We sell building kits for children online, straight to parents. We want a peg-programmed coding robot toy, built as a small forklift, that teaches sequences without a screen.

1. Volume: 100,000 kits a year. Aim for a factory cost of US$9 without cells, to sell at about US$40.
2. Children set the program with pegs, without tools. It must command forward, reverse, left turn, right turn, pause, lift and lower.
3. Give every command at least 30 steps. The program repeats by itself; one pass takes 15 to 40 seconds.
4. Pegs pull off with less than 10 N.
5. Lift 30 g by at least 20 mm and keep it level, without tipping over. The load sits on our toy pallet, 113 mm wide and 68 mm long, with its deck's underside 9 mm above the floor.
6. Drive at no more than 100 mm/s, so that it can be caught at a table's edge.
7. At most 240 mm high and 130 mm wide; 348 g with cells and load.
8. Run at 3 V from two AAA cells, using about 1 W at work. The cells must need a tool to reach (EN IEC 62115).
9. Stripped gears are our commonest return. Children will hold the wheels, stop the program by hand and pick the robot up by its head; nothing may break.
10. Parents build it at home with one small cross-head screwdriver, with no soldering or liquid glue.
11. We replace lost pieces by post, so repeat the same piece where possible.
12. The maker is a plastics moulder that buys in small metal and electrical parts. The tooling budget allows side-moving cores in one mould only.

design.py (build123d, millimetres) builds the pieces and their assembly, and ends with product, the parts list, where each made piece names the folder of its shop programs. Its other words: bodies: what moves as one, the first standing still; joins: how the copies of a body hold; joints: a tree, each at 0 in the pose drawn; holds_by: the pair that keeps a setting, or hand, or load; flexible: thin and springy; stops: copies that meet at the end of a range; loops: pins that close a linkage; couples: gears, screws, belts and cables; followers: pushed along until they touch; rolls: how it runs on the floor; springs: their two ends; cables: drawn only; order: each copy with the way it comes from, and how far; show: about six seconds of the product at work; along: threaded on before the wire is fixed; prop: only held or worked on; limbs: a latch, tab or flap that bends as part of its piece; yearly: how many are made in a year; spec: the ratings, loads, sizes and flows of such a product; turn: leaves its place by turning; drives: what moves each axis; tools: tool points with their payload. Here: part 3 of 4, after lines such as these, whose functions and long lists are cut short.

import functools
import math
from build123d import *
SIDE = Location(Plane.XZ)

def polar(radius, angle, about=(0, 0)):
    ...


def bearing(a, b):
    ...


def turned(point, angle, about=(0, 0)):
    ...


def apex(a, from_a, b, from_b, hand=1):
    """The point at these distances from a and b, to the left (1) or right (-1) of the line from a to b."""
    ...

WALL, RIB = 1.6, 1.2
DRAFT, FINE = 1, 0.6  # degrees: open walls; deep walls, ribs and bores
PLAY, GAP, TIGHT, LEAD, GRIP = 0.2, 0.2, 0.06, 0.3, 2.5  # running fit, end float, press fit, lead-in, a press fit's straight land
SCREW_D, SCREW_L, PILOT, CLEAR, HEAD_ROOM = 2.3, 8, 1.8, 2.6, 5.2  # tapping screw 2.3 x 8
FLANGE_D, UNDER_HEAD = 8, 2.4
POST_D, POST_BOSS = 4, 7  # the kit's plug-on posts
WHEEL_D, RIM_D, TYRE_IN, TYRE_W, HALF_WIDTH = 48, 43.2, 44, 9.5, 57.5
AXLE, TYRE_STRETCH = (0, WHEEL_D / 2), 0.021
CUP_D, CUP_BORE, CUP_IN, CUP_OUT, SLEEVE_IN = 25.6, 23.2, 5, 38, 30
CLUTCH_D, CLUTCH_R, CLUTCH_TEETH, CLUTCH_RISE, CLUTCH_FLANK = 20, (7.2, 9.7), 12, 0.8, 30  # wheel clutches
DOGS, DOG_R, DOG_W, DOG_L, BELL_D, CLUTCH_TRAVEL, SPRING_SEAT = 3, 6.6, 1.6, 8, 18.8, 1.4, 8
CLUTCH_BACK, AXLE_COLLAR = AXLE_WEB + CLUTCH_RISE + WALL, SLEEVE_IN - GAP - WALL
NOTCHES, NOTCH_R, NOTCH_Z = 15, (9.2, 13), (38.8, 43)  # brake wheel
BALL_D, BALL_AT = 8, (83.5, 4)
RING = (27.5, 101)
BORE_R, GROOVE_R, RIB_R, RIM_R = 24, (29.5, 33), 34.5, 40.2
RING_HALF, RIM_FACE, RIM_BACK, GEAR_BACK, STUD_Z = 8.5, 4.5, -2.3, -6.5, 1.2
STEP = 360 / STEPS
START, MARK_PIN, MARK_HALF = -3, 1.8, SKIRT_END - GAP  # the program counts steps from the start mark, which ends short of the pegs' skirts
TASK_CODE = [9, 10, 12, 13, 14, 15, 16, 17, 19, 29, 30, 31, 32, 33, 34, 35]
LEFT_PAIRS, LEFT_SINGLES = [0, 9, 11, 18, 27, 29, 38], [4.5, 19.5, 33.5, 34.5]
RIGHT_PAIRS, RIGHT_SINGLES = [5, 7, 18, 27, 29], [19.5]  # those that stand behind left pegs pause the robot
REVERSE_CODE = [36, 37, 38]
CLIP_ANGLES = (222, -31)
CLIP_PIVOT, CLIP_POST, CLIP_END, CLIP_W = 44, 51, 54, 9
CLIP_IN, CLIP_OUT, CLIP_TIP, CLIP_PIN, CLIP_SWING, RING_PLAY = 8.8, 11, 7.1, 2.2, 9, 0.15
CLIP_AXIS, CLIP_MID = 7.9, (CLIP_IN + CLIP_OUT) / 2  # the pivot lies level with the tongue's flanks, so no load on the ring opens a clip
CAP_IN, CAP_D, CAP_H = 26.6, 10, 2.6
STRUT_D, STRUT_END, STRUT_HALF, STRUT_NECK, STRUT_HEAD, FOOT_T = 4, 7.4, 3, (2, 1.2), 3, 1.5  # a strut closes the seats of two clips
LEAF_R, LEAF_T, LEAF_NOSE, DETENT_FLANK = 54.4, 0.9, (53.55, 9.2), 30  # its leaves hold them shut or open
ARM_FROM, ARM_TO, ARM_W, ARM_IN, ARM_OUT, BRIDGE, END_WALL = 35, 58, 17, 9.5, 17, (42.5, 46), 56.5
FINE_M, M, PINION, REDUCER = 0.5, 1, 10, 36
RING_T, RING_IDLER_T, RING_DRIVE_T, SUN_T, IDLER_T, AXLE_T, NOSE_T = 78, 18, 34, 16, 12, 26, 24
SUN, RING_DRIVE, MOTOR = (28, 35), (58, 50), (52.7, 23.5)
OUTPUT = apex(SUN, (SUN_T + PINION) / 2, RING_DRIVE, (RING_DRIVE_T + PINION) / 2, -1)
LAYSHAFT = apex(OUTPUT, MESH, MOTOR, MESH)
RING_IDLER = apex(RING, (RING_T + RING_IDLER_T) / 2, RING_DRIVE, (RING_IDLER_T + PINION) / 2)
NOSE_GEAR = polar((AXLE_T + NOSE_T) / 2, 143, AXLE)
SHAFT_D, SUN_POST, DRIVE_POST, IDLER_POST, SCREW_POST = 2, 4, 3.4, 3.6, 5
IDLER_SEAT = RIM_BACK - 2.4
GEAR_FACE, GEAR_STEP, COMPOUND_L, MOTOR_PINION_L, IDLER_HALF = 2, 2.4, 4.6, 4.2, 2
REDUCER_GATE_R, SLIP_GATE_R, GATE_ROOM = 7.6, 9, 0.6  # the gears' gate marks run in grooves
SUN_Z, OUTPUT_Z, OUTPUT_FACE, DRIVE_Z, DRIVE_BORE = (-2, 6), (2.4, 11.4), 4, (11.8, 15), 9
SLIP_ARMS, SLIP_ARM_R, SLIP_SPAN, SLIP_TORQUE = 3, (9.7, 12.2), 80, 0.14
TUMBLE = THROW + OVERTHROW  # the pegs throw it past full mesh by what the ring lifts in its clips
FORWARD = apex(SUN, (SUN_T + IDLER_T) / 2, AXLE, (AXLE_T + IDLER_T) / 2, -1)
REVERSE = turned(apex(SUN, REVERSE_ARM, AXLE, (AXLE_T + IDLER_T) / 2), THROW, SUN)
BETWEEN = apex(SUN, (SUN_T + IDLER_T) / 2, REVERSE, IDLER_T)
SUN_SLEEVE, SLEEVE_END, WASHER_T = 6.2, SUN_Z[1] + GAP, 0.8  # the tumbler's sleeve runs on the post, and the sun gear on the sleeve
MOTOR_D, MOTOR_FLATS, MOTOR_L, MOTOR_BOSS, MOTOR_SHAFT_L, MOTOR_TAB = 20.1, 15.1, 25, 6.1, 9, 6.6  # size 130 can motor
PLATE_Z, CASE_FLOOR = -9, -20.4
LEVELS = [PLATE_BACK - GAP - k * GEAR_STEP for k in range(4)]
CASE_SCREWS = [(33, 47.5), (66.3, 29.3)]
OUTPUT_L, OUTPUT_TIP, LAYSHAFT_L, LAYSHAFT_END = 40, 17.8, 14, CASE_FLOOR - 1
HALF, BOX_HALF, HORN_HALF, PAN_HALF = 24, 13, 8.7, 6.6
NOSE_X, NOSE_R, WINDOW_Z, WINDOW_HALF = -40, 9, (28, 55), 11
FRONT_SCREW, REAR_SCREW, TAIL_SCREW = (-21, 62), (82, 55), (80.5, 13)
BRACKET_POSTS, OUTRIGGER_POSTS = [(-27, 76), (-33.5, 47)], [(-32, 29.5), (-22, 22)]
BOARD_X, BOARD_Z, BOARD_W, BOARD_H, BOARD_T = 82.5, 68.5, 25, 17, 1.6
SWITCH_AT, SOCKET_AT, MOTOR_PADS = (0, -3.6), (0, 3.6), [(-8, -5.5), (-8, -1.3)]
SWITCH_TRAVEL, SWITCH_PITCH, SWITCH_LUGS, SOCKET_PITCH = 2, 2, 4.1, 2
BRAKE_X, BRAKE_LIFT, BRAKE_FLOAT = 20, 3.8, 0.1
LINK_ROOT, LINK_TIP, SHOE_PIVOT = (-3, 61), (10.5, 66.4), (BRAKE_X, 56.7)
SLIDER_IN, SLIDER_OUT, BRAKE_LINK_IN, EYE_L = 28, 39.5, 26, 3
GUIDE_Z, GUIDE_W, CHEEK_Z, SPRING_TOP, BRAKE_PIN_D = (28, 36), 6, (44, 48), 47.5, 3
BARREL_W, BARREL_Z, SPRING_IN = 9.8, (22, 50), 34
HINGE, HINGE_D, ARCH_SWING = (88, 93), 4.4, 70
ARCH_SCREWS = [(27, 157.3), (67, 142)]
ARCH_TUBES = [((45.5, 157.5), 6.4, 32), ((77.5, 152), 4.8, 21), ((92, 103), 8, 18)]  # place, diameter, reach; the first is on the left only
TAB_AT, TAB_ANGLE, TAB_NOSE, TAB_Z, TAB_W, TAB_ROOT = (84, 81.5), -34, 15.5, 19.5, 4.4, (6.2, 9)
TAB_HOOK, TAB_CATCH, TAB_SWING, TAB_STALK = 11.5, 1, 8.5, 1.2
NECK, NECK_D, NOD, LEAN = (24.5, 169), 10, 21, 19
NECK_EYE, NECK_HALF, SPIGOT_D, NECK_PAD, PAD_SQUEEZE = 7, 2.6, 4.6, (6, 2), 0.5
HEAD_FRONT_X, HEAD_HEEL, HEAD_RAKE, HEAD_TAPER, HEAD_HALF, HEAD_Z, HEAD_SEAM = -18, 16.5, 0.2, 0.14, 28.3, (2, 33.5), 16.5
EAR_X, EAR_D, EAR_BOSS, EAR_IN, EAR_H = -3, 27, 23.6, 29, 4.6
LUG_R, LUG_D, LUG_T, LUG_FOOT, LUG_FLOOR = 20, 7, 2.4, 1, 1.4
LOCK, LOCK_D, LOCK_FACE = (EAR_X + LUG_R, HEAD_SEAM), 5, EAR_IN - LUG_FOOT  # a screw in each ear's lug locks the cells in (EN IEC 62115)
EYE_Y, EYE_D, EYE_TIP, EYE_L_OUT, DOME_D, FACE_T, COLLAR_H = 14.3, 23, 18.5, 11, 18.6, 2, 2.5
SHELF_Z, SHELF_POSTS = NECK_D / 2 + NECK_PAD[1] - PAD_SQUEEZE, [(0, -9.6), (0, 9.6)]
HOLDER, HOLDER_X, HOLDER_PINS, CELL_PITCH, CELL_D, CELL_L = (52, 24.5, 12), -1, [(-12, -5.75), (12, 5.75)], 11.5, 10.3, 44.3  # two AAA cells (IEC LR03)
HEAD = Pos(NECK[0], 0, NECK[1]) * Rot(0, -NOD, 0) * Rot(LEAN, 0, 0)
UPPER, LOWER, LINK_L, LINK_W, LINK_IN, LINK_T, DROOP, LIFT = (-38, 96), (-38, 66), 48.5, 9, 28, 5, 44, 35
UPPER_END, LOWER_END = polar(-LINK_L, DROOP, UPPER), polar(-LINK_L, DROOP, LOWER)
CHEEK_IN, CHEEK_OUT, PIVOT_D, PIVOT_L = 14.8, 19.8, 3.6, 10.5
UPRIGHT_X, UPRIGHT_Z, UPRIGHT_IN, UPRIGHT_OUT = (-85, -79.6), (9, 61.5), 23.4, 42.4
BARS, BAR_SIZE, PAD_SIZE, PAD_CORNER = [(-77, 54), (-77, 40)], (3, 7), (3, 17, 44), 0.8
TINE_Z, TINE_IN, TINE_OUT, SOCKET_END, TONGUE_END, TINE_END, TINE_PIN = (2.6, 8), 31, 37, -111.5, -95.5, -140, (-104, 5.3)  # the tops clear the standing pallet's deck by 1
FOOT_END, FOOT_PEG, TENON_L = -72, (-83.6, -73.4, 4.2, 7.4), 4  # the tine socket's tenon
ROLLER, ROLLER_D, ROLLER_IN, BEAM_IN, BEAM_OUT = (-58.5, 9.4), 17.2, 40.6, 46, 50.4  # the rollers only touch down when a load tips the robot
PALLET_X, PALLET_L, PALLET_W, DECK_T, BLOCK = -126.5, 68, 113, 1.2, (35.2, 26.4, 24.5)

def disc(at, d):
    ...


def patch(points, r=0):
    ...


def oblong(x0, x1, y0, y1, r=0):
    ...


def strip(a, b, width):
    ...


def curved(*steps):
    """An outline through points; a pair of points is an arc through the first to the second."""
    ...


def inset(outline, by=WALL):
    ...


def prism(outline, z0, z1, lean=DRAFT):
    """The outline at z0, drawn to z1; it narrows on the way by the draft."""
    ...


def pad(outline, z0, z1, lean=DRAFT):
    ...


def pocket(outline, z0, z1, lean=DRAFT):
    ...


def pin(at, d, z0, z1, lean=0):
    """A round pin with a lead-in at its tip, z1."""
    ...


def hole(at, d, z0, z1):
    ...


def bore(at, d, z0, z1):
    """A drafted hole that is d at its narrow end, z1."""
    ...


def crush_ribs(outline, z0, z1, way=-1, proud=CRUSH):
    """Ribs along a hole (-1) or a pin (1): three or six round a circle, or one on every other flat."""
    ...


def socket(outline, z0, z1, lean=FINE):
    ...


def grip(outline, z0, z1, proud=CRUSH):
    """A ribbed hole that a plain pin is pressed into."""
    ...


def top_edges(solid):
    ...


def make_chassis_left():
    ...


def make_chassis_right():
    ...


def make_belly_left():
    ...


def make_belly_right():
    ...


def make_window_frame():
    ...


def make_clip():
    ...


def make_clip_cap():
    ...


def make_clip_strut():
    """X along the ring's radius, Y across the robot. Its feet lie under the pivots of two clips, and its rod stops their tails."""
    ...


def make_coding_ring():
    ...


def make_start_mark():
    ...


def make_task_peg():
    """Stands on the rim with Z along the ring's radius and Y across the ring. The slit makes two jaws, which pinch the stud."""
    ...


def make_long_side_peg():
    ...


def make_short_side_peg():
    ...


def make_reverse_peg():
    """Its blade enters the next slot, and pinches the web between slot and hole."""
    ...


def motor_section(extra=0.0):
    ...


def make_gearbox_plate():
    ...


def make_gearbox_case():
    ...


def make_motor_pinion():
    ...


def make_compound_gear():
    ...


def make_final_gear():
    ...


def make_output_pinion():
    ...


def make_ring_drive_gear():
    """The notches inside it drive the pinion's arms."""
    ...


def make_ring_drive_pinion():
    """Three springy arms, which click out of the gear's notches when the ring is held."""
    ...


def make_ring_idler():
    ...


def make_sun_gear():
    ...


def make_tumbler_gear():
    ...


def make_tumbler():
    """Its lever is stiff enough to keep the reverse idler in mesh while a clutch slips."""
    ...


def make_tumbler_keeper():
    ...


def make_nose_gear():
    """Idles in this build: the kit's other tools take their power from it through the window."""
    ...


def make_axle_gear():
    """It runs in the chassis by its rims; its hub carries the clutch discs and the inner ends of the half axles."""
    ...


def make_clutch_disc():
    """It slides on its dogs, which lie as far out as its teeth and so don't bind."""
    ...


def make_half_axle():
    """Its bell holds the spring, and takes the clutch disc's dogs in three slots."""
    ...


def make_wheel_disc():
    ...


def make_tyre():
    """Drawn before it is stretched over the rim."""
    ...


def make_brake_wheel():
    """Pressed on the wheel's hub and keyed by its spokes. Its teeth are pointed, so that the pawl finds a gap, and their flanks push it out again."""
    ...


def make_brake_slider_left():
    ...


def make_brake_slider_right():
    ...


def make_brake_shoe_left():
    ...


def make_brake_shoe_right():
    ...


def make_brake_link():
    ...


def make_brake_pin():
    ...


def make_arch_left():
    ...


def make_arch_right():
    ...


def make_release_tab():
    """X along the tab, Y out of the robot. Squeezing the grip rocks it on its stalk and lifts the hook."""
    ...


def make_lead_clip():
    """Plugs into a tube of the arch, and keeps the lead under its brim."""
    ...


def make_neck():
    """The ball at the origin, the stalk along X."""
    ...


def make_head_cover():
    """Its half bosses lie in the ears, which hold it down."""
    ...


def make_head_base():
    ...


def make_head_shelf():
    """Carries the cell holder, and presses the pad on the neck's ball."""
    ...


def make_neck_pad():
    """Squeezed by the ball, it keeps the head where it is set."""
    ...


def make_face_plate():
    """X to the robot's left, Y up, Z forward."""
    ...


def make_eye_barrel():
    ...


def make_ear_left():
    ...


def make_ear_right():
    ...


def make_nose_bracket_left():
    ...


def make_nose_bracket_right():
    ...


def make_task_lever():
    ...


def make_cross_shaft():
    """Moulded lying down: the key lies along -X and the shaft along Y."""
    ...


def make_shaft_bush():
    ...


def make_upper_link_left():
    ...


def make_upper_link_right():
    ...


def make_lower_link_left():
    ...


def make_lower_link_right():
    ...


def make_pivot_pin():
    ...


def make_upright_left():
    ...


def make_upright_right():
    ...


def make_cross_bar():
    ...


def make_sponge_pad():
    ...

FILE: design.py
def make_tine_socket_left():
    y0, y1 = TINE_Z
    with BuildPart() as sleeve:
        pad(oblong(SOCKET_END, FOOT_END, y0, y1), TINE_OUT, TINE_IN, FINE)
        pocket(oblong(SOCKET_END - 1, TONGUE_END + GATE_ROOM + 0.1, y0 + RIB, y1 - RIB), TINE_IN, TINE_OUT - 2, FINE)
        pocket(oblong(UPRIGHT_X[0] + 0.4, FOOT_END - RIB, y0 + RIB, y1 - RIB), TINE_IN, TINE_OUT - 2, FINE)
        pad(oblong(*FOOT_PEG), TINE_OUT, TINE_OUT + GRIP, 0)
        crush_ribs(oblong(*FOOT_PEG), TINE_OUT, TINE_OUT + GRIP - LEAD, 1)
        pad(oblong(*FOOT_PEG), TINE_OUT + GRIP, TINE_OUT + TENON_L)
        for k in range(4):  # grip ribs
            rib = -93.5 + 2.2 * k
            pad(oblong(rib, rib + 1.1, y0 + 0.3, y1 - 0.3), TINE_OUT, TINE_OUT + 0.7, 0)
            pocket(oblong(rib, rib + 1.1, y0 + RIB, y1 - RIB), TINE_IN, TINE_OUT - 2.4, FINE)
        pin((-97, TINE_PIN[1]), 3.2, TINE_OUT, TINE_OUT + 2.2)
        grip(disc(TINE_PIN, 2.6 - TIGHT), TINE_OUT, TINE_OUT - 2)
    return sleeve.part


def make_tine_socket_right():
    return mirror(make_tine_socket_left(), Plane.XY)


def make_tine_left():
    y0, y1 = TINE_Z
    with BuildPart() as tine:
        blade = patch([(SOCKET_END - 0.1, y0), (SOCKET_END - 0.1, y1), (TINE_END + 7, y1), (TINE_END, y1 - 1.2), (TINE_END, y1 - 2.6), (TINE_END + 14, y0 + 1)])
        pad(blade, TINE_OUT - 2, TINE_IN, FINE)
        pad(blade, TINE_OUT - 2, TINE_OUT, FINE)
        pad(oblong(SOCKET_END - 1, TONGUE_END, y0 + RIB + 0.1, y1 - RIB - 0.1), TINE_OUT - 2, TINE_IN + 0.2, FINE)
        pocket(oblong(TINE_END + 13, SOCKET_END - 2, y0 + 2.2, y1 - 1.4), TINE_IN, TINE_OUT - 2)
        pin(TINE_PIN, 2.6, TINE_OUT - 2, TINE_OUT)
    return tine.part


def make_tine_right():
    return mirror(make_tine_left(), Plane.XY)


def make_outrigger_left():
    block = strip(OUTRIGGER_POSTS[0], (-30, 21.5), 8) + strip((-30, 22), OUTRIGGER_POSTS[1], 8.2)
    elbow = patch([(-41, 11.5), (-33.5, 14), (-31.5, 19.8), (-36, 20), (-42.5, 17.6)])
    beam = patch([(-34, 14.2), (-35.6, 19.6), (-57, 12.6), (-83, 11.5), (-79, 2), (-70, 2.6), (-57, 5)])
    arm = prism(beam, BEAM_IN, BEAM_OUT - 0.4)
    with BuildPart() as rigger:
        pad(block, HALF, 31)
        pad(elbow, HALF + 2, BEAM_OUT - 1.4, FINE)
        pad(patch([(-35.5, 12.8), (-26.5, 18.2), (-30.5, 20.2), (-33.2, 23), (-39, 19.6)]), HALF, 35, 3)  # gusset
        add(arm.solid().chamfer(0.8, None, top_edges(arm)))
        pad(patch([(-69, 11.9), (-82.8, 11.3), (-78.9, 2.2), (-69, 3)]), BEAM_IN, UPRIGHT_OUT + 0.6)  # toe
        pocket(patch([(-70.4, 10.4), (-80.6, 10), (-77.9, 3.7), (-70.4, 4.3)]), UPRIGHT_OUT + 0.6, BEAM_OUT - 2)
        for z in (2, -1.6):  # stud for the other tools
            pad(oblong(-78.5, -75, 11, 15.3, 1.2), BEAM_IN, BEAM_IN + z)
        pocket(oblong(-77.2, -76.3, 12.8, 16), BEAM_IN + 2, BEAM_IN - 1.6, 0)
        pocket(patch([(-68, 12.8), (-63.6, 10.9), (-60.4, 12.8)]), BEAM_OUT, BEAM_IN)  # notch in the top edge
        pad(strip((-33.4, 23), (-26.4, 25.2), RIB), 31, 32, 10)  # rib across the block
        pocket(inset(elbow, 1.4), HALF, BEAM_OUT - 3, FINE)
        pocket(strip((-29.6, 21.6), (-27, 22.2), 2.8), 31, HALF + 2)
        pocket(strip((-46, 12.6), (-52, 10.4), 3.6), BEAM_IN, BEAM_OUT - 2, 0)
        for at in OUTRIGGER_POSTS:
            socket(disc(at, POST_D - TIGHT), HALF, 31)
        bore(ROLLER, PIVOT_D + 0.15, BEAM_IN, BEAM_OUT)
        pocket(disc((-65, 7.4), 3) + oblong(-68, -65, 6.8, 8), BEAM_IN, BEAM_OUT)
    return rigger.part


def make_outrigger_right():
    return mirror(make_outrigger_left(), Plane.XY)


def make_roller():
    r, wide = ROLLER_D / 2, BEAM_IN - GAP - ROLLER_IN
    with BuildPart() as roller:
        section = curved(((PIVOT_D - TIGHT) / 2, 0), (3.2, 0), (3.4, 1.4), (6, 1.4), (6.4, 0.3), (r - 0.9, 0.3), ((r, 2.3), (r - 0.9, 4.3)), (6.4, 4.3), (6, 3.2), (3.4, 3.2), (3.2, wide), ((PIVOT_D - TIGHT) / 2, wide))
        revolve(Plane.XZ * section, Axis.Z)
        crush_ribs(disc((0, 0), PIVOT_D - TIGHT), 0, wide)
    return roller.part


# Board
def make_switch_board():
    with BuildPart() as board:
        pad(oblong(-BOARD_W / 2, BOARD_W / 2, -BOARD_H / 2, BOARD_H / 2), 0, BOARD_T, 0)
        for k in (-1, 0, 1):
            hole((SWITCH_AT[0] + k * SWITCH_PITCH, SWITCH_AT[1]), 0.8, 0, BOARD_T)
        for k in (-1, 1):
            hole((SWITCH_AT[0] + k * SWITCH_LUGS, SWITCH_AT[1]), 1.5, 0, BOARD_T)
            hole((SOCKET_AT[0] + k * SOCKET_PITCH / 2, SOCKET_AT[1]), 0.75, 0, BOARD_T)
        for at in MOTOR_PADS:
            hole(at, 0.85, 0, BOARD_T)
    return board.part


# Springs, as fitted
def coil(outer, wire, length):
    with BuildPart() as spring:
        pad(disc((0, 0), outer) - disc((0, 0), outer - 2 * wire), 0, length, 0)
    return spring.part


CLUTCH_SPRING = dict(outer=10, wire=0.8, length=AXLE_COLLAR - CLUTCH_BACK)
BRAKE_SPRING = dict(outer=4.6, wire=0.35, length=SPRING_TOP - GUIDE_Z[1] + 0.1)


def make_clutch_spring():
    return coil(**CLUTCH_SPRING)


def make_brake_spring():
    return coil(**BRAKE_SPRING)


# Bought parts
def tapping_screw(head):
    with BuildPart() as screw:
        with BuildSketch(Plane.XZ):
            flange = [(head / 2, 0), (head / 2, 0.6), (2.2, 0.7)] if head > 4.4 else [(2.2, 0)]
            Polygon((0, -SCREW_L), (0.25, -SCREW_L), (SCREW_D / 2, -6.2), (SCREW_D / 2, 0), *flange, (2.2, 1.1), (1.45, 1.9), (0, 1.9), align=None)
        revolve(axis=Axis.Z)
        pocket(oblong(-1.2, 1.2, -0.25, 0.25) + oblong(-0.25, 0.25, -1.2, 1.2), 1.9, 0.8, 0)
    return screw.part


def make_screw():
    return tapping_screw(4.4)


def make_flanged_screw():
    return tapping_screw(FLANGE_D)


def steel_shaft(length):
    with BuildPart() as shaft:
        pad(disc((0, 0), SHAFT_D), 0, length, 0)
        chamfer(shaft.edges().filter_by(GeomType.CIRCLE), 0.2)
    return shaft.part


def make_output_shaft():
    return steel_shaft(OUTPUT_L)  # it is knurled under its three gears


def make_layshaft():
    return steel_shaft(LAYSHAFT_L)


def make_washer():
    with BuildPart() as washer:
        pad(disc((0, 0), 9) - disc((0, 0), 4.3), 0, WASHER_T, 0)
    return washer.part


def make_tail_ball():
    with BuildPart() as ball:
        Sphere(BALL_D / 2)
    return ball.part


def make_motor():
    with BuildPart() as motor:
        pad(motor_section(), 0, 5 - MOTOR_L, 0)
        fillet(motor.faces().sort_by(Axis.Z)[-1].edges(), 0.9)
        pad(motor_section(-1), 5 - MOTOR_L, -MOTOR_L, 0)
        pad(disc((0, 0), MOTOR_BOSS), 0, 1.6, 0)
        pad(disc((0, 0), MOTOR_BOSS), -MOTOR_L, -MOTOR_L - 1.5, 0)
        for x in (-MOTOR_TAB, MOTOR_TAB):
            pad(oblong(x - 0.2, x + 0.2, -1, 1), -MOTOR_L, -MOTOR_L - 3, 0)
        hole((0, 0), SHAFT_D + 0.04, 1.6, -2.6)
    return motor.part


def make_motor_shaft():
    with BuildPart() as shaft:
        pin((0, 0), SHAFT_D, -2.5, MOTOR_SHAFT_L)
    return shaft.part


def make_cell_holder():
    long, wide, high = HOLDER
    with BuildPart() as tray:
        pad(oblong(-long / 2, long / 2, -wide / 2, wide / 2, 1), 0, high, 0)
        pocket(oblong(1.5 - long / 2, long / 2 - 1.5, 1.1 - wide / 2, wide / 2 - 1.1), high, 1.5, 0)
        pad(oblong(1.5 - long / 2, long / 2 - 1.5, -0.55, 0.55), 1.5, 4.5, 0)
        pocket(oblong(-long / 4, long / 4, -wide, wide), high, 6.2, 0)
        for at in HOLDER_PINS:
            hole(at, 3.2, 0, 1.5)
        with Locations((0, 0, 1.5 + CELL_D / 2)), GridLocations(long - 1.5, CELL_PITCH, 2, 2):
            Cylinder(1, 1.5, rotation=(0, 90, 0), mode=Mode.SUBTRACT)
    return tray.part


def make_cell_contacts():
    """A plate at each cell's plus end and a conical spring at its minus end, eyeleted to the holder."""
    end, up = HOLDER[0] / 2 - 1.5, 1.5 + CELL_D / 2
    with BuildPart() as contacts:
        for way in (1, -1):
            y = way * CELL_PITCH / 2
            with Locations((way * (end - 0.2), y, up), (-way * (end - 0.2), y, up)):
                Box(0.4, 8, 7)
            with Locations(Location((-way * (end - 0.4), y, up), (0, way * 90, 0))):
                Cone(3.2, 2, 2 * end - 0.8 - CELL_L + 0.3, align=(Align.CENTER, Align.CENTER, Align.MIN))
        for across, d, long in ((2 * end + 1.5, 2, 1.5), (HOLDER[0] + 0.3, 3.4, 0.3)):
            with Locations((0, 0, up)), GridLocations(across, CELL_PITCH, 2, 2):
                Cylinder(d / 2, long, rotation=(0, 90, 0))
    return contacts.part


def make_cell():
    with BuildPart() as cell:
        pad(disc((0, 0), CELL_D), 0, CELL_L - 1.2, 0)
        chamfer(cell.edges().filter_by(GeomType.CIRCLE), 0.4)
        pad(disc((0, 0), 3.7), CELL_L - 1.2, CELL_L, 0)
    return cell.part


def make_switch_body():
    with BuildPart() as body:
        pad(oblong(-4.3, 4.3, -2.2, 2.2), 0, 4.5, 0)
        pocket(oblong(-2.1, 2.1, -0.85, 0.85), 4.5, 3.5, 0)
        for k in (-1, 0, 1):
            pad(oblong(k * SWITCH_PITCH - 0.3, k * SWITCH_PITCH + 0.3, -0.2, 0.2), 0, -3, 0)
        for k in (-1, 1):
            pad(oblong(k * SWITCH_LUGS - 0.2, k * SWITCH_LUGS + 0.2, -0.6, 0.6), 0, -3, 0)
    return body.part


def make_switch_lever():
    with BuildPart() as lever:
        pad(oblong(-1, 1, -0.75, 0.75), 3.55, 8.5, 0)
    return lever.part


def make_socket():
    with BuildPart() as header:  # JST PH, two poles
        pad(oblong(-2.95, 2.95, -2.25, 2.25), 0, 6, 0)
        pocket(oblong(-2.4, 2.4, -1.7, 1.7) + oblong(-0.6, 0.6, 0, 3), 6, 1.4, 0)
        for k in (-0.5, 0.5):
            pad(disc((k * SOCKET_PITCH, 0), 0.6), 0, -3, 0)
    return header.part


def make_plug():
    with BuildPart() as plug:
        pad(oblong(-2.42, 2.42, -1.72, 1.72) + oblong(-0.5, 0.5, 0, 2.2), 1.4, 7, 0)
        pad(oblong(-2.9, 2.9, -2.2, 2.2), 7, 8.4, 0)
    return plug.part


# The load
def make_pallet():
    deck = TINE_Z[1]  # drawn as carried, on the lowered tines; its sides are 9 long, and are cut off here at the floor
    with BuildPart() as pallet:
        pad(oblong(-PALLET_L / 2, PALLET_L / 2, -PALLET_W / 2, PALLET_W / 2), deck, deck + DECK_T, 0)
        for k in range(-2, 3):
            pocket(oblong(11 * k - 1.5, 11 * k + 1.5, 5 - PALLET_W / 2, PALLET_W / 2 - 5), deck, deck + DECK_T, 0)
        for way in (1, -1):
            pad(oblong(-PALLET_L / 2, PALLET_L / 2, *sorted((way * PALLET_W / 2, way * (PALLET_W / 2 - 1.6)))), deck, 0, 0)
    return pallet.part


def make_block():
    with BuildPart() as block:
        Box(BLOCK[0] - 0.1, BLOCK[1] - 0.1, BLOCK[2], align=(Align.CENTER, Align.CENTER, Align.MIN))
        fillet(block.edges(), 0.8)
    return block.part


# Placing
def left(at=(0, 0), z=0.0, turn=0.0):
    return SIDE * Location((*at, z), turn)


def right(at=(0, 0), z=0.0, turn=0.0):
    """As left, turned over to face the other side."""
    return left(at, -z, turn) * Rot(X=180)


def spot(at, z=0.0):
    return [at[0], -z, at[1]]


def in_head(*point):
    return list((HEAD * Pos(*point)).position)


def head_way(*way):
    return list(Vector(in_head(*way)) - HEAD.position)


def meshed(a, teeth_a, turn_a, b, teeth_b):
    """How far the gear at b is turned so that its teeth fall between those of the gear at a."""
    line = bearing(a, b)
    return (line + 180 + 180 / teeth_b - (turn_a - line) * teeth_a / teeth_b) % 360


def step_angle(k):
    return START + k * STEP


BOTH = (left, right)
idler_turn = meshed(RING, RING_T, START, RING_IDLER, RING_IDLER_T)
drive_turn = meshed(RING_IDLER, RING_IDLER_T, idler_turn, RING_DRIVE, PINION)
output_turn = meshed(RING_DRIVE, RING_DRIVE_T, drive_turn, OUTPUT, PINION)
third_turn = meshed(OUTPUT, REDUCER, output_turn, LAYSHAFT, PINION)
second_turn = meshed(LAYSHAFT, REDUCER, third_turn, OUTPUT, PINION)
first_turn = meshed(OUTPUT, REDUCER, second_turn, LAYSHAFT, PINION)
motor_turn = meshed(LAYSHAFT, REDUCER, first_turn, MOTOR, PINION)
sun_turn = meshed(OUTPUT, PINION, output_turn, SUN, SUN_T)
forward_turn, between_turn = (meshed(SUN, SUN_T, sun_turn, at, IDLER_T) for at in (FORWARD, BETWEEN))
reverse_turn = meshed(BETWEEN, IDLER_T, between_turn, REVERSE, IDLER_T)
axle_turn = meshed(FORWARD, IDLER_T, forward_turn, AXLE, AXLE_T) % (360 / AXLE_T) - 360 / AXLE_T
nose_turn = meshed(AXLE, AXLE_T, axle_turn, NOSE_GEAR, NOSE_T)
CAPS = [polar(CLIP_POST, a, RING) for a in CLIP_ANGLES]
BOARD = Location(Plane((BOARD_X, 0, BOARD_Z), x_dir=(0, 1, 0), z_dir=(1, 0, 0)))
FACE = HEAD * Location(Plane((HEAD_FRONT_X, 0, 0), x_dir=(0, -1, 0), z_dir=(-1, 0, 0)))
HOLDER_AT = HEAD * Location((HOLDER_X, 0, SHELF_Z + WALL), 90)
CELL_START = HOLDER[0] / 2 - 1.9 - CELL_L
BRAKE_PINS = [(LINK_ROOT, BRAKE_LINK_IN), (LINK_TIP, BRAKE_LINK_IN), (SHOE_PIVOT, SLIDER_IN)]
LOAD_L = BLOCK[0] + BLOCK[1]
BLOCKS = [Location((PALLET_X + way * (LOAD_L - deep) / 2, (k - (count - 1) / 2) * wide, TINE_Z[1] + DECK_T + layer * BLOCK[2]), turn)  # two courses, laid crosswise
          for layer, first in ((0, -1), (1, 1)) for way, deep, wide, count, turn in ((first, *BLOCK[:2], 4, 0), (-first, BLOCK[1], BLOCK[0], 3, 90)) for k in range(count)]

if __name__ == "__main__":
    screw, flanged, compound, clip, cap = make_screw(), make_flanged_screw(), make_compound_gear(), make_clip(), make_clip_cap()
    task_peg, long_peg, short_peg, reverse_peg = make_task_peg(), make_long_side_peg(), make_short_side_peg(), make_reverse_peg()
    strut, tumbler_gear, clutch, clutch_spring, half_axle = make_clip_strut(), make_tumbler_gear(), make_clutch_disc(), make_clutch_spring(), make_half_axle()
    wheel, tyre, brake_link, brake_pin, brake_spring = make_wheel_disc(), make_tyre(), make_brake_link(), make_brake_pin(), make_brake_spring()
    tab, eye, cell, bush, pivot, bar = make_release_tab(), make_eye_barrel(), make_cell(), make_shaft_bush(), make_pivot_pin(), make_cross_bar()
    pinion, sponge, roller, block, brake_wheel = make_output_pinion(), make_sponge_pad(), make_roller(), make_block(), make_brake_wheel()
    assembly = Compound(children=[
        left() * make_chassis_left(),  # Chassis left-1
        left() * make_chassis_right(),  # Chassis right-1
        left() * make_belly_left(),  # Belly left-1
        left() * make_belly_right(),  # Belly right-1
        left(BALL_AT) * make_tail_ball(),  # Tail ball-1
        Location(Plane((NOSE_X + 1.8, 0, sum(WINDOW_Z) / 2), x_dir=(0, 0, 1), z_dir=(-1, 0, 0))) * make_window_frame(),  # Window frame-1

        *[left(at, z + UNDER_HEAD) * screw for at, z in ((FRONT_SCREW, 0), (REAR_SCREW, 0), (NOSE_GEAR, IDLER_HALF + GAP), (TAIL_SCREW, 0.8))],  # Screw
        *[left(at, PLATE_Z) * screw for at in CASE_SCREWS],  # Screw
        *[side(at, CAP_IN + CAP_H) * screw for at in CAPS for side in BOTH],  # Screw
        *[left(at, z) * screw for at, z in zip(ARCH_SCREWS, (NECK_HALF + UNDER_HEAD, UNDER_HEAD))],  # Screw
        *[HEAD * side(LOCK, LOCK_FACE + LUG_FLOOR) * screw for side in BOTH],  # Screw
        *[side((BRAKE_X, sum(GUIDE_Z) / 2), SLIDER_OUT + GAP) * flanged for side in BOTH],  # Flanged screw
        left(RING_IDLER, IDLER_SEAT) * flanged,  # Flanged screw-3
        left() * make_gearbox_plate(),  # Gearbox plate-1
        left() * make_gearbox_case(),  # Gearbox case-1
        right(MOTOR, -PLATE_Z) * make_motor(),  # Motor-1
        right(MOTOR, -PLATE_Z) * make_motor_shaft(),  # Motor shaft-1
        right(MOTOR, 0.1 - LEVELS[0], motor_turn) * make_motor_pinion(),  # Motor pinion-1
        left(LAYSHAFT, LAYSHAFT_END) * make_layshaft(),  # Layshaft-1
        left(OUTPUT, OUTPUT_TIP - OUTPUT_L) * make_output_shaft(),  # Output shaft-1
        left(LAYSHAFT, LEVELS[0], first_turn) * compound,  # First gear-1
        left(OUTPUT, LEVELS[1], second_turn) * compound,  # Compound gear-1
        left(LAYSHAFT, LEVELS[2], third_turn) * compound,  # Compound gear-2
        left(OUTPUT, LEVELS[3], output_turn) * make_final_gear(),  # Final gear-1
        *[left(OUTPUT, z, output_turn) * pinion for z in OUTPUT_Z],  # Output pinion
        left(RING_DRIVE, 0, drive_turn) * make_ring_drive_gear(),  # Ring drive gear-1
        left(RING_DRIVE, 0, drive_turn) * make_ring_drive_pinion(),  # Ring drive pinion-1
        left(RING_IDLER, 0, idler_turn) * make_ring_idler(),  # Ring idler-1
        left(SUN, 0, sun_turn) * make_sun_gear(),  # Sun gear-1
        left(SUN, SLEEVE_END) * make_washer(),  # Washer-1
        left() * make_tumbler(),  # Tumbler-1
        left() * make_tumbler_keeper(),  # Tumbler keeper-1
        *[left(at, 0, turn) * tumbler_gear for at, turn in ((FORWARD, forward_turn), (BETWEEN, between_turn), (REVERSE, reverse_turn))],  # Tumbler gear
        left(AXLE, 0, axle_turn) * make_axle_gear(),  # Axle gear-1
        left(NOSE_GEAR, 0, nose_turn) * make_nose_gear(),  # Nose gear-1
        *[side(AXLE, 0, axle_turn) * clutch for side in BOTH],  # Clutch disc
        *[side(AXLE, CLUTCH_BACK) * clutch_spring for side in BOTH],  # Clutch spring
        *[side(AXLE, 0, axle_turn) * half_axle for side in BOTH],  # Half axle
        *[side(AXLE, 0, axle_turn) * wheel for side in BOTH],  # Wheel disc
        *[side(AXLE) * tyre for side in BOTH],  # Tyre
        *[side(AXLE, 0, axle_turn) * brake_wheel for side in BOTH],  # Brake wheel
        left() * make_brake_slider_left(),  # Brake slider left-1
        left() * make_brake_slider_right(),  # Brake slider right-1
        left() * make_brake_shoe_left(),  # Brake shoe left-1
        left() * make_brake_shoe_right(),  # Brake shoe right-1
        *[side(LINK_ROOT, BRAKE_LINK_IN, bearing(LINK_ROOT, LINK_TIP)) * brake_link for side in BOTH],  # Brake link
        *[side(at, z + EYE_L + BRAKE_FLOAT) * brake_pin for side in BOTH for at, z in BRAKE_PINS],  # Brake pin
        *[Pos(BRAKE_X, way * SPRING_IN, GUIDE_Z[1]) * brake_spring for way in (-1, 1)],  # Brake spring
        *[side(RING, 0, a) * clip for a in CLIP_ANGLES for side in BOTH],  # Clip
        *[side(at, CAP_IN, a) * cap for at, a in zip(CAPS, CLIP_ANGLES) for side in BOTH],  # Clip cap
        *[left(RING, 0, a) * Rot(X=90) * strut for a in CLIP_ANGLES],  # Clip strut
        left(RING, 0, START) * make_coding_ring(),  # Coding ring-1
        left(RING, 0, START) * Location(Plane((BORE_R - 0.1, 0, STUD_Z), x_dir=(0, 0, 1), z_dir=(-1, 0, 0))) * make_start_mark(),  # Start mark-1
        *[left(RING, 0, step_angle(k)) * Location(Plane((RIM_R, 0, STUD_Z), x_dir=(0, 1, 0), z_dir=(1, 0, 0))) * task_peg for k in TASK_CODE],  # Task peg
        *[side(RING, 0, step_angle(k)) * long_peg for side, code in zip(BOTH, (LEFT_PAIRS, RIGHT_PAIRS)) for k in code],  # Long side peg
        *[side(RING, 0, step_angle(k)) * short_peg for side, code in zip(BOTH, (LEFT_SINGLES, RIGHT_SINGLES)) for k in code],  # Short side peg
        *[left(RING, 0, step_angle(k)) * reverse_peg for k in REVERSE_CODE],  # Reverse peg
        BOARD * make_switch_board(),  # Switch board-1
        BOARD * Pos(*SWITCH_AT, BOARD_T) * make_switch_body(),  # Switch body-1
        BOARD * Pos(SWITCH_AT[0] - SWITCH_TRAVEL / 2, SWITCH_AT[1], BOARD_T) * make_switch_lever(),  # Switch lever-1
        BOARD * Pos(*SOCKET_AT, BOARD_T) * make_socket(),  # Socket-1
        BOARD * Pos(*SOCKET_AT, BOARD_T) * make_plug(),  # Plug-1
        left() * make_arch_left(),  # Arch left-1
        left() * make_arch_right(),  # Arch right-1
        *[side(TAB_AT, 0, TAB_ANGLE) * Rot(X=90) * tab for side in BOTH],  # Release tab
        right(*ARCH_TUBES[1][::2]) * make_lead_clip(),  # Lead clip-1
        left(NECK, 0, bearing(NECK, ARCH_SCREWS[0])) * make_neck(),  # Neck-1
        HEAD * make_head_base(),  # Head base-1
        HEAD * make_head_cover(),  # Head cover-1
        HEAD * make_head_shelf(),  # Head shelf-1
        HEAD * Pos(Z=SHELF_Z - NECK_PAD[1]) * make_neck_pad(),  # Neck pad-1
        FACE * make_face_plate(),  # Face plate-1
        *[FACE * Pos(x, HEAD_SEAM, FACE_T + COLLAR_H) * eye for x in (EYE_Y, -EYE_Y)],  # Eye barrel
        HEAD * left((EAR_X, HEAD_SEAM), EAR_IN) * make_ear_left(),  # Ear left-1
        HEAD * left((EAR_X, HEAD_SEAM), -EAR_IN) * make_ear_right(),  # Ear right-1
        HOLDER_AT * make_cell_holder(),  # Cell holder-1
        HOLDER_AT * make_cell_contacts(),  # Cell contacts-1
        *[HOLDER_AT * Location((way * CELL_START, way * CELL_PITCH / 2, 1.5 + CELL_D / 2), (0, way * 90, 0)) * cell for way in (1, -1)],  # Cell
        left() * make_nose_bracket_left(),  # Nose bracket left-1
        left() * make_nose_bracket_right(),  # Nose bracket right-1
        left(UPPER) * make_task_lever(),  # Task lever-1
        left(UPPER, 0, DROOP) * Rot(X=90) * make_cross_shaft(),  # Cross shaft-1
        *[side(UPPER, 0, DROOP) * bush for side in BOTH],  # Shaft bush
        left(UPPER, LINK_IN, DROOP) * make_upper_link_left(),  # Upper link left-1
        left(UPPER, -LINK_IN, DROOP) * make_upper_link_right(),  # Upper link right-1
        left(LOWER, LINK_IN, DROOP) * make_lower_link_left(),  # Lower link left-1
        left(LOWER, -LINK_IN, DROOP) * make_lower_link_right(),  # Lower link right-1
        *[side(LOWER, LINK_IN + LINK_T - 1 + GAP) * pivot for side in BOTH],  # Pivot pin
        left() * make_upright_left(),  # Upright left-1
        left() * make_upright_right(),  # Upright right-1
        *[Location(Plane(spot(at), x_dir=(0, 1, 0), z_dir=(1, 0, 0))) * bar for at in BARS],  # Cross bar
        *[Location(Plane((UPRIGHT_X[0] + 0.1, y, 16), x_dir=(0, -1, 0), z_dir=(-1, 0, 0))) * sponge for y in (-UPRIGHT_IN - 1, UPRIGHT_IN + 1 + PAD_SIZE[1])],  # Sponge pad
        left() * make_tine_socket_left(),  # Tine socket left-1
        left() * make_tine_socket_right(),  # Tine socket right-1
        left() * make_tine_left(),  # Tine left-1
        left() * make_tine_right(),  # Tine right-1
        left() * make_outrigger_left(),  # Outrigger left-1
        left() * make_outrigger_right(),  # Outrigger right-1
        *[side(ROLLER, ROLLER_IN) * roller for side in BOTH],  # Roller
        *[side(ROLLER, BEAM_OUT - 0.2) * pivot for side in BOTH],  # Roller pin
        Pos(PALLET_X, 0) * make_pallet(),  # Pallet-1
        *[place * block for place in BLOCKS],  # Block
    ])


TEAL, DARK, ORANGE, YELLOW, WHITE, GREY, BLACK = (f"{c} plastic" for c in ("#0d9c88", "#3b3b3e", "#f2652a", "#f6c51c", "#ededef", "#a9abae", "#1c1c1e"))
POM = "acetal (POM)"
MOTOR_NAME, HOLDER_NAME = "small brushed DC motor 130, 3 V, 12000 rpm", "battery holder 2 x AAA, 52 x 24.5 x 12, leads, 3 V"
SWITCH_NAME, SCREW_NAME = "slide switch SS12D07, SPDT, 8.6 x 4.4, 2 mm travel, lever 4, 50 V 0.5 A", f"TAPPING {SCREW_D}x{SCREW_L}"
ALONG = [0, -1, 0]  # positive turns are anticlockwise in the side view, the way that ring and wheels run forward
ACROSS = [0, 1, 0]
HANDS = (("left", 1, 1), ("right", 2, -1))  # name, number of the copy, side
LIFTED = 0.83 * BRAKE_LIFT
LIFTED_PIVOT = (BRAKE_X, SHOE_PIVOT[1] + LIFTED)
LIFTED_TIP = apex(LINK_ROOT, math.dist(LINK_ROOT, LINK_TIP), LIFTED_PIVOT, math.dist(SHOE_PIVOT, LINK_TIP))
SHOE_RATE = (bearing(LIFTED_PIVOT, LIFTED_TIP) - bearing(SHOE_PIVOT, LINK_TIP)) / LIFTED
LINK_RATE = (bearing(LINK_ROOT, LIFTED_TIP) - bearing(LINK_ROOT, LINK_TIP)) / LIFTED
STRAY = bearing(turned(LINK_TIP, LINK_RATE, LINK_ROOT), tuple(Vector(turned(LINK_TIP, SHOE_RATE, SHOE_PIVOT)) + Vector(0, 1))[:2])
STALK, HEAD_AXIS = Vector(spot(NECK)) - Vector(spot(ARCH_SCREWS[0])), Vector(head_way(0, 0, 1))
REDUCTION = RING_T / PINION * RING_DRIVE_T / PINION * (REDUCER / PINION) ** 4
RING_TORQUE = SLIP_TORQUE * RING_T / PINION * 0.85
WHEEL_RATE = RING_T / PINION * RING_DRIVE_T / AXLE_T  # turns of a free wheel to one of the ring
BRAKES_OFF = 55  # at this turn of the ring no peg is on a shoe


def made(finish, *names, material="ABS", **more):
    return {name: {"folder": name.lower().replace(" ", "_"), "material": material, "finish": finish, **more} for name in names}


def handed(*names):
    return [f"{name} {hand}" for name in names for hand in ("left", "right")]


def copies(name, first, last=None):
    return [f"{name}-{k}" for k in (range(first, last + 1) if last else range(1, first + 1))]


def hinge(name, at, z=0.0, on="chassis", axis=ALONG, **more):
    return {"name": name, "type": "hinge", "on": on, "moves": name, "at": spot(at, z), "axis": axis, **more}


def mesh(follows, drive, ratio, *between):
    return {"follows": follows, "drive": drive, "ratio": ratio, "between": list(between)}


def put(names, way=1, travel=60, **more):
    """A step of the assembly: from the left (1), from the right (-1), or along a direction."""
    return {"put": [names] if isinstance(names, str) else names, "from": [0, -way, 0] if way in (1, -1) else list(way), "travel": travel, **more}


def onward(clicks, notches, seconds):
    return {"move": {"ring": 360 * (clicks / CLUTCH_TEETH + notches / NOTCHES) / WHEEL_RATE, "roll": math.pi * WHEEL_D * notches / NOTCHES}, "seconds": seconds, "steady": True}


def outward(angle):
    return spot(polar(1, angle))


TASK_PEGS, REVERSE_PEGS = copies("Task peg", len(TASK_CODE)), copies("Reverse peg", len(REVERSE_CODE))
LEFT_PEGS = copies("Long side peg", len(LEFT_PAIRS)) + copies("Short side peg", len(LEFT_SINGLES))
RIGHT_PEGS = copies("Long side peg", len(LEFT_PAIRS) + 1, len(LEFT_PAIRS) + len(RIGHT_PAIRS)) + copies("Short side peg", len(LEFT_SINGLES) + 1, len(LEFT_SINGLES) + len(RIGHT_SINGLES))
PEGS = TASK_PEGS + LEFT_PEGS + RIGHT_PEGS + REVERSE_PEGS
CLIPS = [(f"{end} {hand} clip", 2 * k + n, angle, way) for k, (end, angle) in enumerate(zip(("front", "rear"), CLIP_ANGLES)) for hand, n, way in HANDS]
LOAD = copies("Block", len(BLOCKS))
UP, BACK, HEAD_UP, HEAD_FRONT = (0, 0, 1), (1, 0, 0), head_way(0, 0, 1), head_way(-1, 0, 0)

product = {
    "name": "Peg-programmed coding robot toy, forklift build",
    "yearly": 100000,
    "pieces": {
        **made(TEAL, *handed("Chassis", "Belly"), "Gearbox plate", "Gearbox case", "Head cover", "Start mark", "Lead clip"),
        **made(DARK, *handed("Arch", "Nose bracket", "Tine", "Outrigger"), "Window frame", "Tumbler", "Tumbler keeper", "Head base", "Head shelf", "Face plate", "Cross shaft", "Pivot pin"),
        **made(WHITE, *handed("Ear", "Upper link", "Lower link", "Upright"), "Wheel disc", "Task lever", "Cross bar", "Brake pin"),
        **made(ORANGE, *handed("Tine socket"), "Clip cap", "Task peg", "Long side peg", "Short side peg", "Reverse peg", "Eye barrel", "Shaft bush", "Roller"),
        **made(ORANGE, "Roller pin", folder="pivot_pin"),
        **made(YELLOW, "Coding ring"),
        **made(GREY, "Brake link"),
        **made(WHITE, "Clip", "Motor pinion", "Half axle", material=POM),
        **made(DARK, "Neck", "Brake wheel", *handed("Brake slider", "Brake shoe"), material=POM),
        **made(YELLOW, "Compound gear", material=POM),
        **made(BLACK, "First gear", material=POM, folder="compound_gear"),
        **made(BLACK, "Output pinion", "Ring idler", "Tumbler gear", material=POM),
        **made(ORANGE, "Final gear", "Ring drive gear", "Ring drive pinion", "Sun gear", "Axle gear", "Nose gear", "Clutch disc", "Clip strut", "Release tab", material=POM),
        **made(ORANGE, "Tyre", material="TPE"),
        **made("black rubber", "Neck pad", material="rubber"),
        **made("#8d9092 foam", "Sponge pad", material="foam"),
        **made("steel", "Clutch spring", "Brake spring", material="spring steel"),
        **made("green", "Switch board", material="FR4"),
        "Screw": {"bought": SCREW_NAME},
        "Flanged screw": {"bought": "flange-head tapping screw 2.3 x 8, head 8", "material": "steel", "finish": "nickel", "grams": 0.5,
                          "threads": [{"male": True, "d": SCREW_D, "pitch": -1, "from": [0, 0, 0], "to": [0, 0, -SCREW_L]}]},
        "Washer": {"bought": "ISO7089 M4"},
        "Tail ball": {"bought": f"BALL {BALL_D}"},
        "Layshaft": {"bought": f"ISO2338 {SHAFT_D}x{LAYSHAFT_L}"},
        "Output shaft": {"bought": f"knurled gear shaft {SHAFT_D} x {OUTPUT_L}", "material": "steel", "finish": "steel", "grams": 0.8},
        "Motor": {"bought": MOTOR_NAME, "material": "steel", "finish": "zinc steel", "grams": 16.6},
        "Motor shaft": {"bought": MOTOR_NAME, "material": "steel", "finish": "steel", "grams": 0.3},
        "Cell holder": {"bought": HOLDER_NAME, "material": "PP", "finish": "black plastic", "grams": 4.4},
        "Cell contacts": {"bought": HOLDER_NAME, "material": "spring steel, nickel plated", "finish": "nickel", "grams": 0.7, "flexible": True},
        "Cell": {"bought": "CELL AAA", "grams": 11.5},
        "Switch body": {"bought": SWITCH_NAME, "material": "zinc steel", "finish": "zinc steel", "grams": 0.4},
        "Switch lever": {"bought": SWITCH_NAME, "material": "pom", "finish": "white plastic", "grams": 0.04},
        "Socket": {"bought": "JST PH socket, 2 poles, 2 A", "material": "PA6", "finish": "white plastic", "grams": 0.2},
        "Plug": {"bought": "JST PH plug, 2 poles, 2 A", "material": "PA6", "finish": "white plastic", "grams": 0.2},
        "Pallet": {"bought": "toy pallet 113 x 68", "material": "PS", "finish": "#d3d1d2 plastic", "grams": 9, "prop": True},
        "Block": {"bought": "light toy block 35 x 26 x 24", "material": "PS", "finish": "#35bfe8 plastic", "grams": 1.5, "prop": True},
    },
    "bodies": {
        "chassis": ["Chassis left-1"],
        "ring": ["Coding ring-1", "Start mark-1", *PEGS],
        "ring idler": ["Ring idler-1"], "ring pinion": ["Ring drive pinion-1"], "ring drive": ["Ring drive gear-1"], "output": ["Output shaft-1", *copies("Output pinion", 2), "Final gear-1"],
        "third gear": ["Compound gear-2"], "second gear": ["Compound gear-1"], "first gear": ["First gear-1"], "rotor": ["Motor shaft-1", "Motor pinion-1"],
        "sun": ["Sun gear-1"], "reverser": ["Tumbler-1", "Tumbler keeper-1"],
        "forward idler": ["Tumbler gear-1"], "middle idler": ["Tumbler gear-2"], "reverse idler": ["Tumbler gear-3"],
        "axle": ["Axle gear-1"], "nose gear": ["Nose gear-1"], "switch": ["Switch lever-1"],
        **{f"{hand} wheel": [f"{p}-{n}" for p in ("Half axle", "Wheel disc", "Tyre", "Brake wheel", "Clutch spring")] for hand, n, _ in HANDS},
        **{f"{hand} clutch": [f"Clutch disc-{n}"] for hand, n, _ in HANDS},
        **{f"{hand} brake": [f"Brake slider {hand}-1"] for hand, n, _ in HANDS},
        **{f"{hand} shoe": [f"Brake shoe {hand}-1", *copies("Brake pin", 3 * n - 1, 3 * n)] for hand, n, _ in HANDS},
        **{f"{hand} brake link": [f"Brake link-{n}"] for hand, n, _ in HANDS},
        **{f"{hand} lower link": [f"Lower link {hand}-1"] for hand, n, _ in HANDS},
        **{f"{hand} roller": [f"Roller-{n}", f"Roller pin-{n}"] for hand, n, _ in HANDS},
        **{name: [f"Clip-{n}", f"Clip cap-{n}", f"Screw-{6 + n}"] for name, n, _, _ in CLIPS},
        "fork": ["Task lever-1", "Cross shaft-1", *copies("Shaft bush", 2), "Upper link left-1", "Upper link right-1"],
        "carriage": [*(f"{p}-1" for p in handed("Upright", "Tine socket", "Tine")), *copies("Cross bar", 2), *copies("Sponge pad", 2), "Pallet-1", *LOAD],
        "arch": ["Arch left-1", "Arch right-1", "Neck-1", "Lead clip-1", *copies("Screw", 11, 12)],
        "head": [*(f"{p}-1" for p in ("Head base", "Head cover", "Head shelf", "Neck pad", "Face plate", "Ear left", "Ear right", "Cell holder", "Cell contacts")), *copies("Eye barrel", 2), *copies("Cell", 2), *copies("Screw", 13, 14)],
    },
    "joins": [
        *[[peg, "Coding ring-1", "press"] for peg in PEGS],  # only their springy beads grip: fingers pull them off with 1.5 to 8 N
        ["Start mark-1", "Coding ring-1", "press"],
        ["Motor pinion-1", "Motor shaft-1", "press"], ["Layshaft-1", "Gearbox plate-1", "press"], *[[gear, "Output shaft-1", "press"] for gear in ("Final gear-1", *copies("Output pinion", 2))],
        ["Tumbler keeper-1", "Tumbler-1", "press"], ["Switch body-1", "Switch board-1", "solder"], ["Socket-1", "Switch board-1", "solder"], ["Plug-1", "Socket-1", "press"],
        ["Lead clip-1", "Arch right-1", "press"], ["Head shelf-1", "Head base-1", "press"], ["Cell holder-1", "Head shelf-1", "press"], ["Face plate-1", "Head base-1", "press"],
        *[[f"{a}-1", f"{b}-1", "press"] for hand, n, _ in HANDS for a, b in (
            (f"Nose bracket {hand}", f"Chassis {hand}"), (f"Outrigger {hand}", f"Chassis {hand}"), (f"Upper link {hand}", "Cross shaft"),
            (f"Tine socket {hand}", f"Upright {hand}"), (f"Tine {hand}", f"Tine socket {hand}"))],
        *[[a, b, "press"] for hand, n, _ in HANDS for a, b in (
            (f"Wheel disc-{n}", f"Half axle-{n}"), (f"Tyre-{n}", f"Wheel disc-{n}"), (f"Brake wheel-{n}", f"Wheel disc-{n}"),
            (f"Release tab-{n}", f"Chassis {hand}-1"), (f"Eye barrel-{n}", "Face plate-1"),
            (f"Brake pin-{3 * n - 2}", f"Chassis {hand}-1"), (f"Brake pin-{3 * n - 1}", f"Brake shoe {hand}-1"), (f"Brake pin-{3 * n}", f"Brake shoe {hand}-1"),
            (f"Pivot pin-{n}", f"Nose bracket {hand}-1"), (f"Roller pin-{n}", f"Roller-{n}"), ("Cross bar-1", f"Upright {hand}-1"), ("Cross bar-2", f"Upright {hand}-1"))],
        *[[f"Sponge pad-{n}", f"Upright {hand}-1", "glue"] for hand, n, _ in HANDS],
        *[["Pallet-1", f"Tine {hand}-1", "rests"] for hand, n, _ in HANDS],
        *[[block, "Pallet-1", "rests"] for block in LOAD[:7]],
        *[[LOAD[top], LOAD[under], "rests"] for top, unders in ((7, (0, 4)), (8, (1, 4, 5)), (9, (2, 5, 6)), (10, (3, 6)), (11, (0, 1)), (12, (1, 2)), (13, (2, 3))) for under in unders],
    ],
    "joints": [
        hinge("ring", RING), hinge("ring idler", RING_IDLER, -5), hinge("ring pinion", RING_DRIVE), hinge("ring drive", RING_DRIVE, DRIVE_Z[1]), hinge("output", OUTPUT),
        hinge("third gear", LAYSHAFT, LEVELS[2] - 2), hinge("second gear", OUTPUT, LEVELS[1] - 2), hinge("first gear", LAYSHAFT, LEVELS[0] - 2), hinge("rotor", MOTOR, PLATE_Z),
        hinge("sun", SUN), hinge("reverser", SUN, -4, axis=ACROSS, range=[0, TUMBLE]),
        hinge("forward idler", FORWARD, on="reverser"), hinge("middle idler", BETWEEN, on="reverser"), hinge("reverse idler", REVERSE, on="reverser"),
        hinge("axle", AXLE), hinge("nose gear", NOSE_GEAR),
        # The pegs raise the fork 34 degrees; it has no upper stop, and a hand can lift it further
        hinge("fork", UPPER, axis=ACROSS, range=[0, LIFT]), hinge("carriage", UPPER_END, on="fork"),
        *[joint for hand, n, way in HANDS for joint in (
            hinge(f"{hand} wheel", AXLE, way * CUP_OUT, after={"ring": BRAKES_OFF}),
            {"name": f"{hand} clutch", "type": "slide", "on": f"{hand} wheel", "moves": f"{hand} clutch", "at": spot(AXLE, way * CLUTCH_BACK), "axis": [0, -way, 0], "range": [0, CLUTCH_TRAVEL]},
            hinge(f"{hand} roller", ROLLER, way * BEAM_IN), hinge(f"{hand} lower link", LOWER, way * LINK_IN, axis=ACROSS),
            {"name": f"{hand} brake", "type": "slide", "on": "chassis", "moves": f"{hand} brake", "at": spot((BRAKE_X, GUIDE_Z[1]), way * SLIDER_IN), "axis": UP, "range": [0, BRAKE_LIFT]},
            hinge(f"{hand} shoe", SHOE_PIVOT, way * SLIDER_IN, on=f"{hand} brake"), hinge(f"{hand} brake link", LINK_ROOT, way * BRAKE_LINK_IN))],
        *[hinge(name, polar(CLIP_PIVOT, angle, RING), way * CLIP_AXIS, axis=outward(angle + way * 90), range=[0, CLIP_SWING], holds_by=[f"Clip strut-{(n + 1) // 2}", f"Clip-{n}"]) for name, n, angle, way in CLIPS],
        hinge("arch", HINGE, axis=ACROSS, range=[0, ARCH_SWING], after={"left tab": TAB_SWING, "right tab": TAB_SWING}, holds_by=["Release tab-1", "Arch left-1"]),
        {"name": "head", "type": "ball", "on": "arch", "moves": "head", "at": spot(NECK), "axis": HEAD_UP, "range": {"tilt": [-13, 45], "lean": [-22, 22], "turn": [-60, 60]}, "holds_by": ["Neck pad-1", "Neck-1"]},
        {"name": "switch", "type": "slide", "on": "chassis", "moves": "switch", "at": [BOARD_X + 6, 0, BOARD_Z + SWITCH_AT[1]], "axis": ACROSS, "range": [0, SWITCH_TRAVEL], "holds_by": ["Switch body-1", "Switch lever-1"]},
    ],
    "limbs": [{"name": f"{hand} tab", "of": f"Release tab-{n}", "box": [[-TAB_NOSE - 3, TAB_ROOT[1] + 1, -5], [11, TAB_Z + 3, 5]], "at": spot(TAB_AT, way * (TAB_ROOT[1] + 1)),
               "axis": outward(TAB_ANGLE + way * 90), "range": [0, TAB_SWING]} for hand, n, way in HANDS]
    + [{"name": f"{name} leaf", "of": f"Clip strut-{(n + 1) // 2}", "box": list(zip((LEAF_NOSE[0] - GAP, END_WALL), sorted((way * (STRUT_NECK[1] + GAP), way * (CLIP_OUT + 1))), (-4, 4))),
        "at": spot(polar(LEAF_R + LEAF_T / 2, angle, RING), way * (STRUT_NECK[1] + GAP)), "axis": outward(angle + way * 90), "range": [0, 5]} for name, n, angle, way in CLIPS],
    "stops": [
        {"joint": "fork", "at": 0, "between": ["Lower link left-1", "Nose bracket left-1"]},
        *[{"joint": "reverser", "at": at, "between": ["Tumbler-1", "Gearbox plate-1"]} for at in (0, TUMBLE)],
        *[{"joint": f"{hand} brake", "at": BRAKE_LIFT, "between": [f"Brake slider {hand}-1", f"Chassis {hand}-1"]} for hand, n, _ in HANDS],
        *[{"joint": f"{hand} clutch", "at": at, "between": [f"Clutch disc-{n}", stop]} for hand, n, _ in HANDS for at, stop in ((0, "Axle gear-1"), (CLUTCH_TRAVEL, f"Half axle-{n}"))],
        *[{"joint": name, "at": at, "between": [f"Clip-{n}", stop]} for name, n, _, way in CLIPS for at, stop in ((0, "Chassis left-1" if way > 0 else "Chassis right-1"), (CLIP_SWING, f"Clip strut-{(n + 1) // 2}"))],
        *[{"joint": "arch", "at": at, "between": ["Arch left-1", "Chassis left-1"]} for at in (0, ARCH_SWING)],
    ],
    "loops": [loop for hand, n, way in HANDS for loop in (
        {"between": [f"{hand} lower link", "carriage"], "at": spot(LOWER_END, way * LINK_IN), "axis": ALONG},
        {"between": [f"{hand} brake link", f"{hand} shoe"], "at": spot(LINK_TIP, way * BRAKE_LINK_IN), "axis": ALONG, "type": "slot", "along": outward(STRAY)})],
    "couples": [
        mesh("ring idler", "ring", -RING_T / RING_IDLER_T, "Ring idler-1", "Coding ring-1"),
        mesh("ring pinion", "ring idler", -RING_IDLER_T / PINION, "Ring drive pinion-1", "Ring idler-1"),
        mesh("ring drive", "ring pinion", 1, "Ring drive gear-1", "Ring drive pinion-1"),  # up to the overload clutch's torque
        mesh("output", "ring drive", -RING_DRIVE_T / PINION, "Output pinion-2", "Ring drive gear-1"),
        mesh("third gear", "output", -REDUCER / PINION, "Compound gear-2", "Final gear-1"),
        mesh("second gear", "third gear", -REDUCER / PINION, "Compound gear-1", "Compound gear-2"),
        mesh("first gear", "second gear", -REDUCER / PINION, "First gear-1", "Compound gear-1"),
        mesh("rotor", "first gear", -REDUCER / PINION, "Motor pinion-1", "First gear-1"),
        mesh("sun", "output", -PINION / SUN_T, "Sun gear-1", "Output pinion-1"),
        # The idlers also roll round the sun as the tumbler is thrown; then the reverse idler turns the axle back
        mesh("forward idler", "sun", -SUN_T / IDLER_T, "Tumbler gear-1", "Sun gear-1"),
        mesh("middle idler", "sun", -SUN_T / IDLER_T, "Tumbler gear-2", "Sun gear-1"),
        mesh("reverse idler", "middle idler", -1, "Tumbler gear-3", "Tumbler gear-2"),
        mesh("axle", "forward idler", -IDLER_T / AXLE_T, "Axle gear-1", "Tumbler gear-1"),
        mesh("nose gear", "axle", -AXLE_T / NOSE_T, "Nose gear-1", "Axle gear-1"),
        mesh("carriage", "fork", 1, "Upright left-1", "Lower link left-1"),
        *[couple for hand, n, _ in HANDS for couple in (
            mesh(f"{hand} lower link", "fork", 1, f"Lower link {hand}-1", f"Upright {hand}-1"),
            mesh(f"{hand} shoe", f"{hand} brake", SHOE_RATE, f"Brake pin-{3 * n - 1}", f"Brake link-{n}"),
            mesh(f"{hand} brake link", f"{hand} brake", LINK_RATE, f"Brake link-{n}", f"Brake pin-{3 * n - 1}"))],
    ],
    "followers": [
        {"joint": "fork", "between": ["Task lever-1", *TASK_PEGS], "toward": -1},
        {"joint": "reverser", "between": ["Tumbler-1", *REVERSE_PEGS], "toward": -1},
        *[{"joint": f"{hand} brake", "between": [f"Brake shoe {hand}-1", *pegs], "toward": 1} for (hand, n, _), pegs in zip(HANDS, (LEFT_PEGS, RIGHT_PEGS))],
        # The axle gear drives each wheel through its clutch disc, up to 25 N mm; while the pawl holds the wheel, the disc rides over the gear's teeth
        *[{"joint": f"{hand} clutch", "between": [f"Clutch disc-{n}", "Axle gear-1"], "toward": -1} for hand, n, _ in HANDS],
        *[{"joint": f"{name} leaf", "between": [f"{name} leaf", f"Clip-{n}"], "toward": -1} for name, n, _, _ in CLIPS],
    ],
    "springs": [{"copy": f"Brake spring-{n}", "from": ["chassis", spot((BRAKE_X, GUIDE_Z[1]), way * SPRING_IN)], "to": [f"{hand} brake", spot((BRAKE_X, SPRING_TOP + 0.1), way * SPRING_IN)]} for hand, n, way in HANDS]
    + [{"copy": f"Clutch spring-{n}", "from": [f"{hand} clutch", spot(AXLE, way * CLUTCH_BACK)], "to": [f"{hand} wheel", spot(AXLE, way * AXLE_COLLAR)]} for hand, n, way in HANDS],
    # With one wheel held it turns about that wheel, and with both it pauses
    "rolls": {"along": [-1, 0, 0], "wheels": [[f"{hand} wheel", f"Tyre-{n}"] for hand, n, _ in HANDS]},
    # Through seven meshes at 45% the motor's 0.7 mN m would give 1.4 N m, and 7 stalled; the overload clutch passes 0.9, and three quarters of that for good
    "drives": [{"joint": "ring", "by": ["Motor-1", "Motor shaft-1"], "rated": round(0.75 * RING_TORQUE, 1), "peak": round(RING_TORQUE, 1), "speed": round(12000 * 6 / REDUCTION)}],
    "tools": [{"on": "Tine left-1", "at": [PALLET_X, -TINE_IN - 3, TINE_Z[1]], "payload_kg": 0.03}],
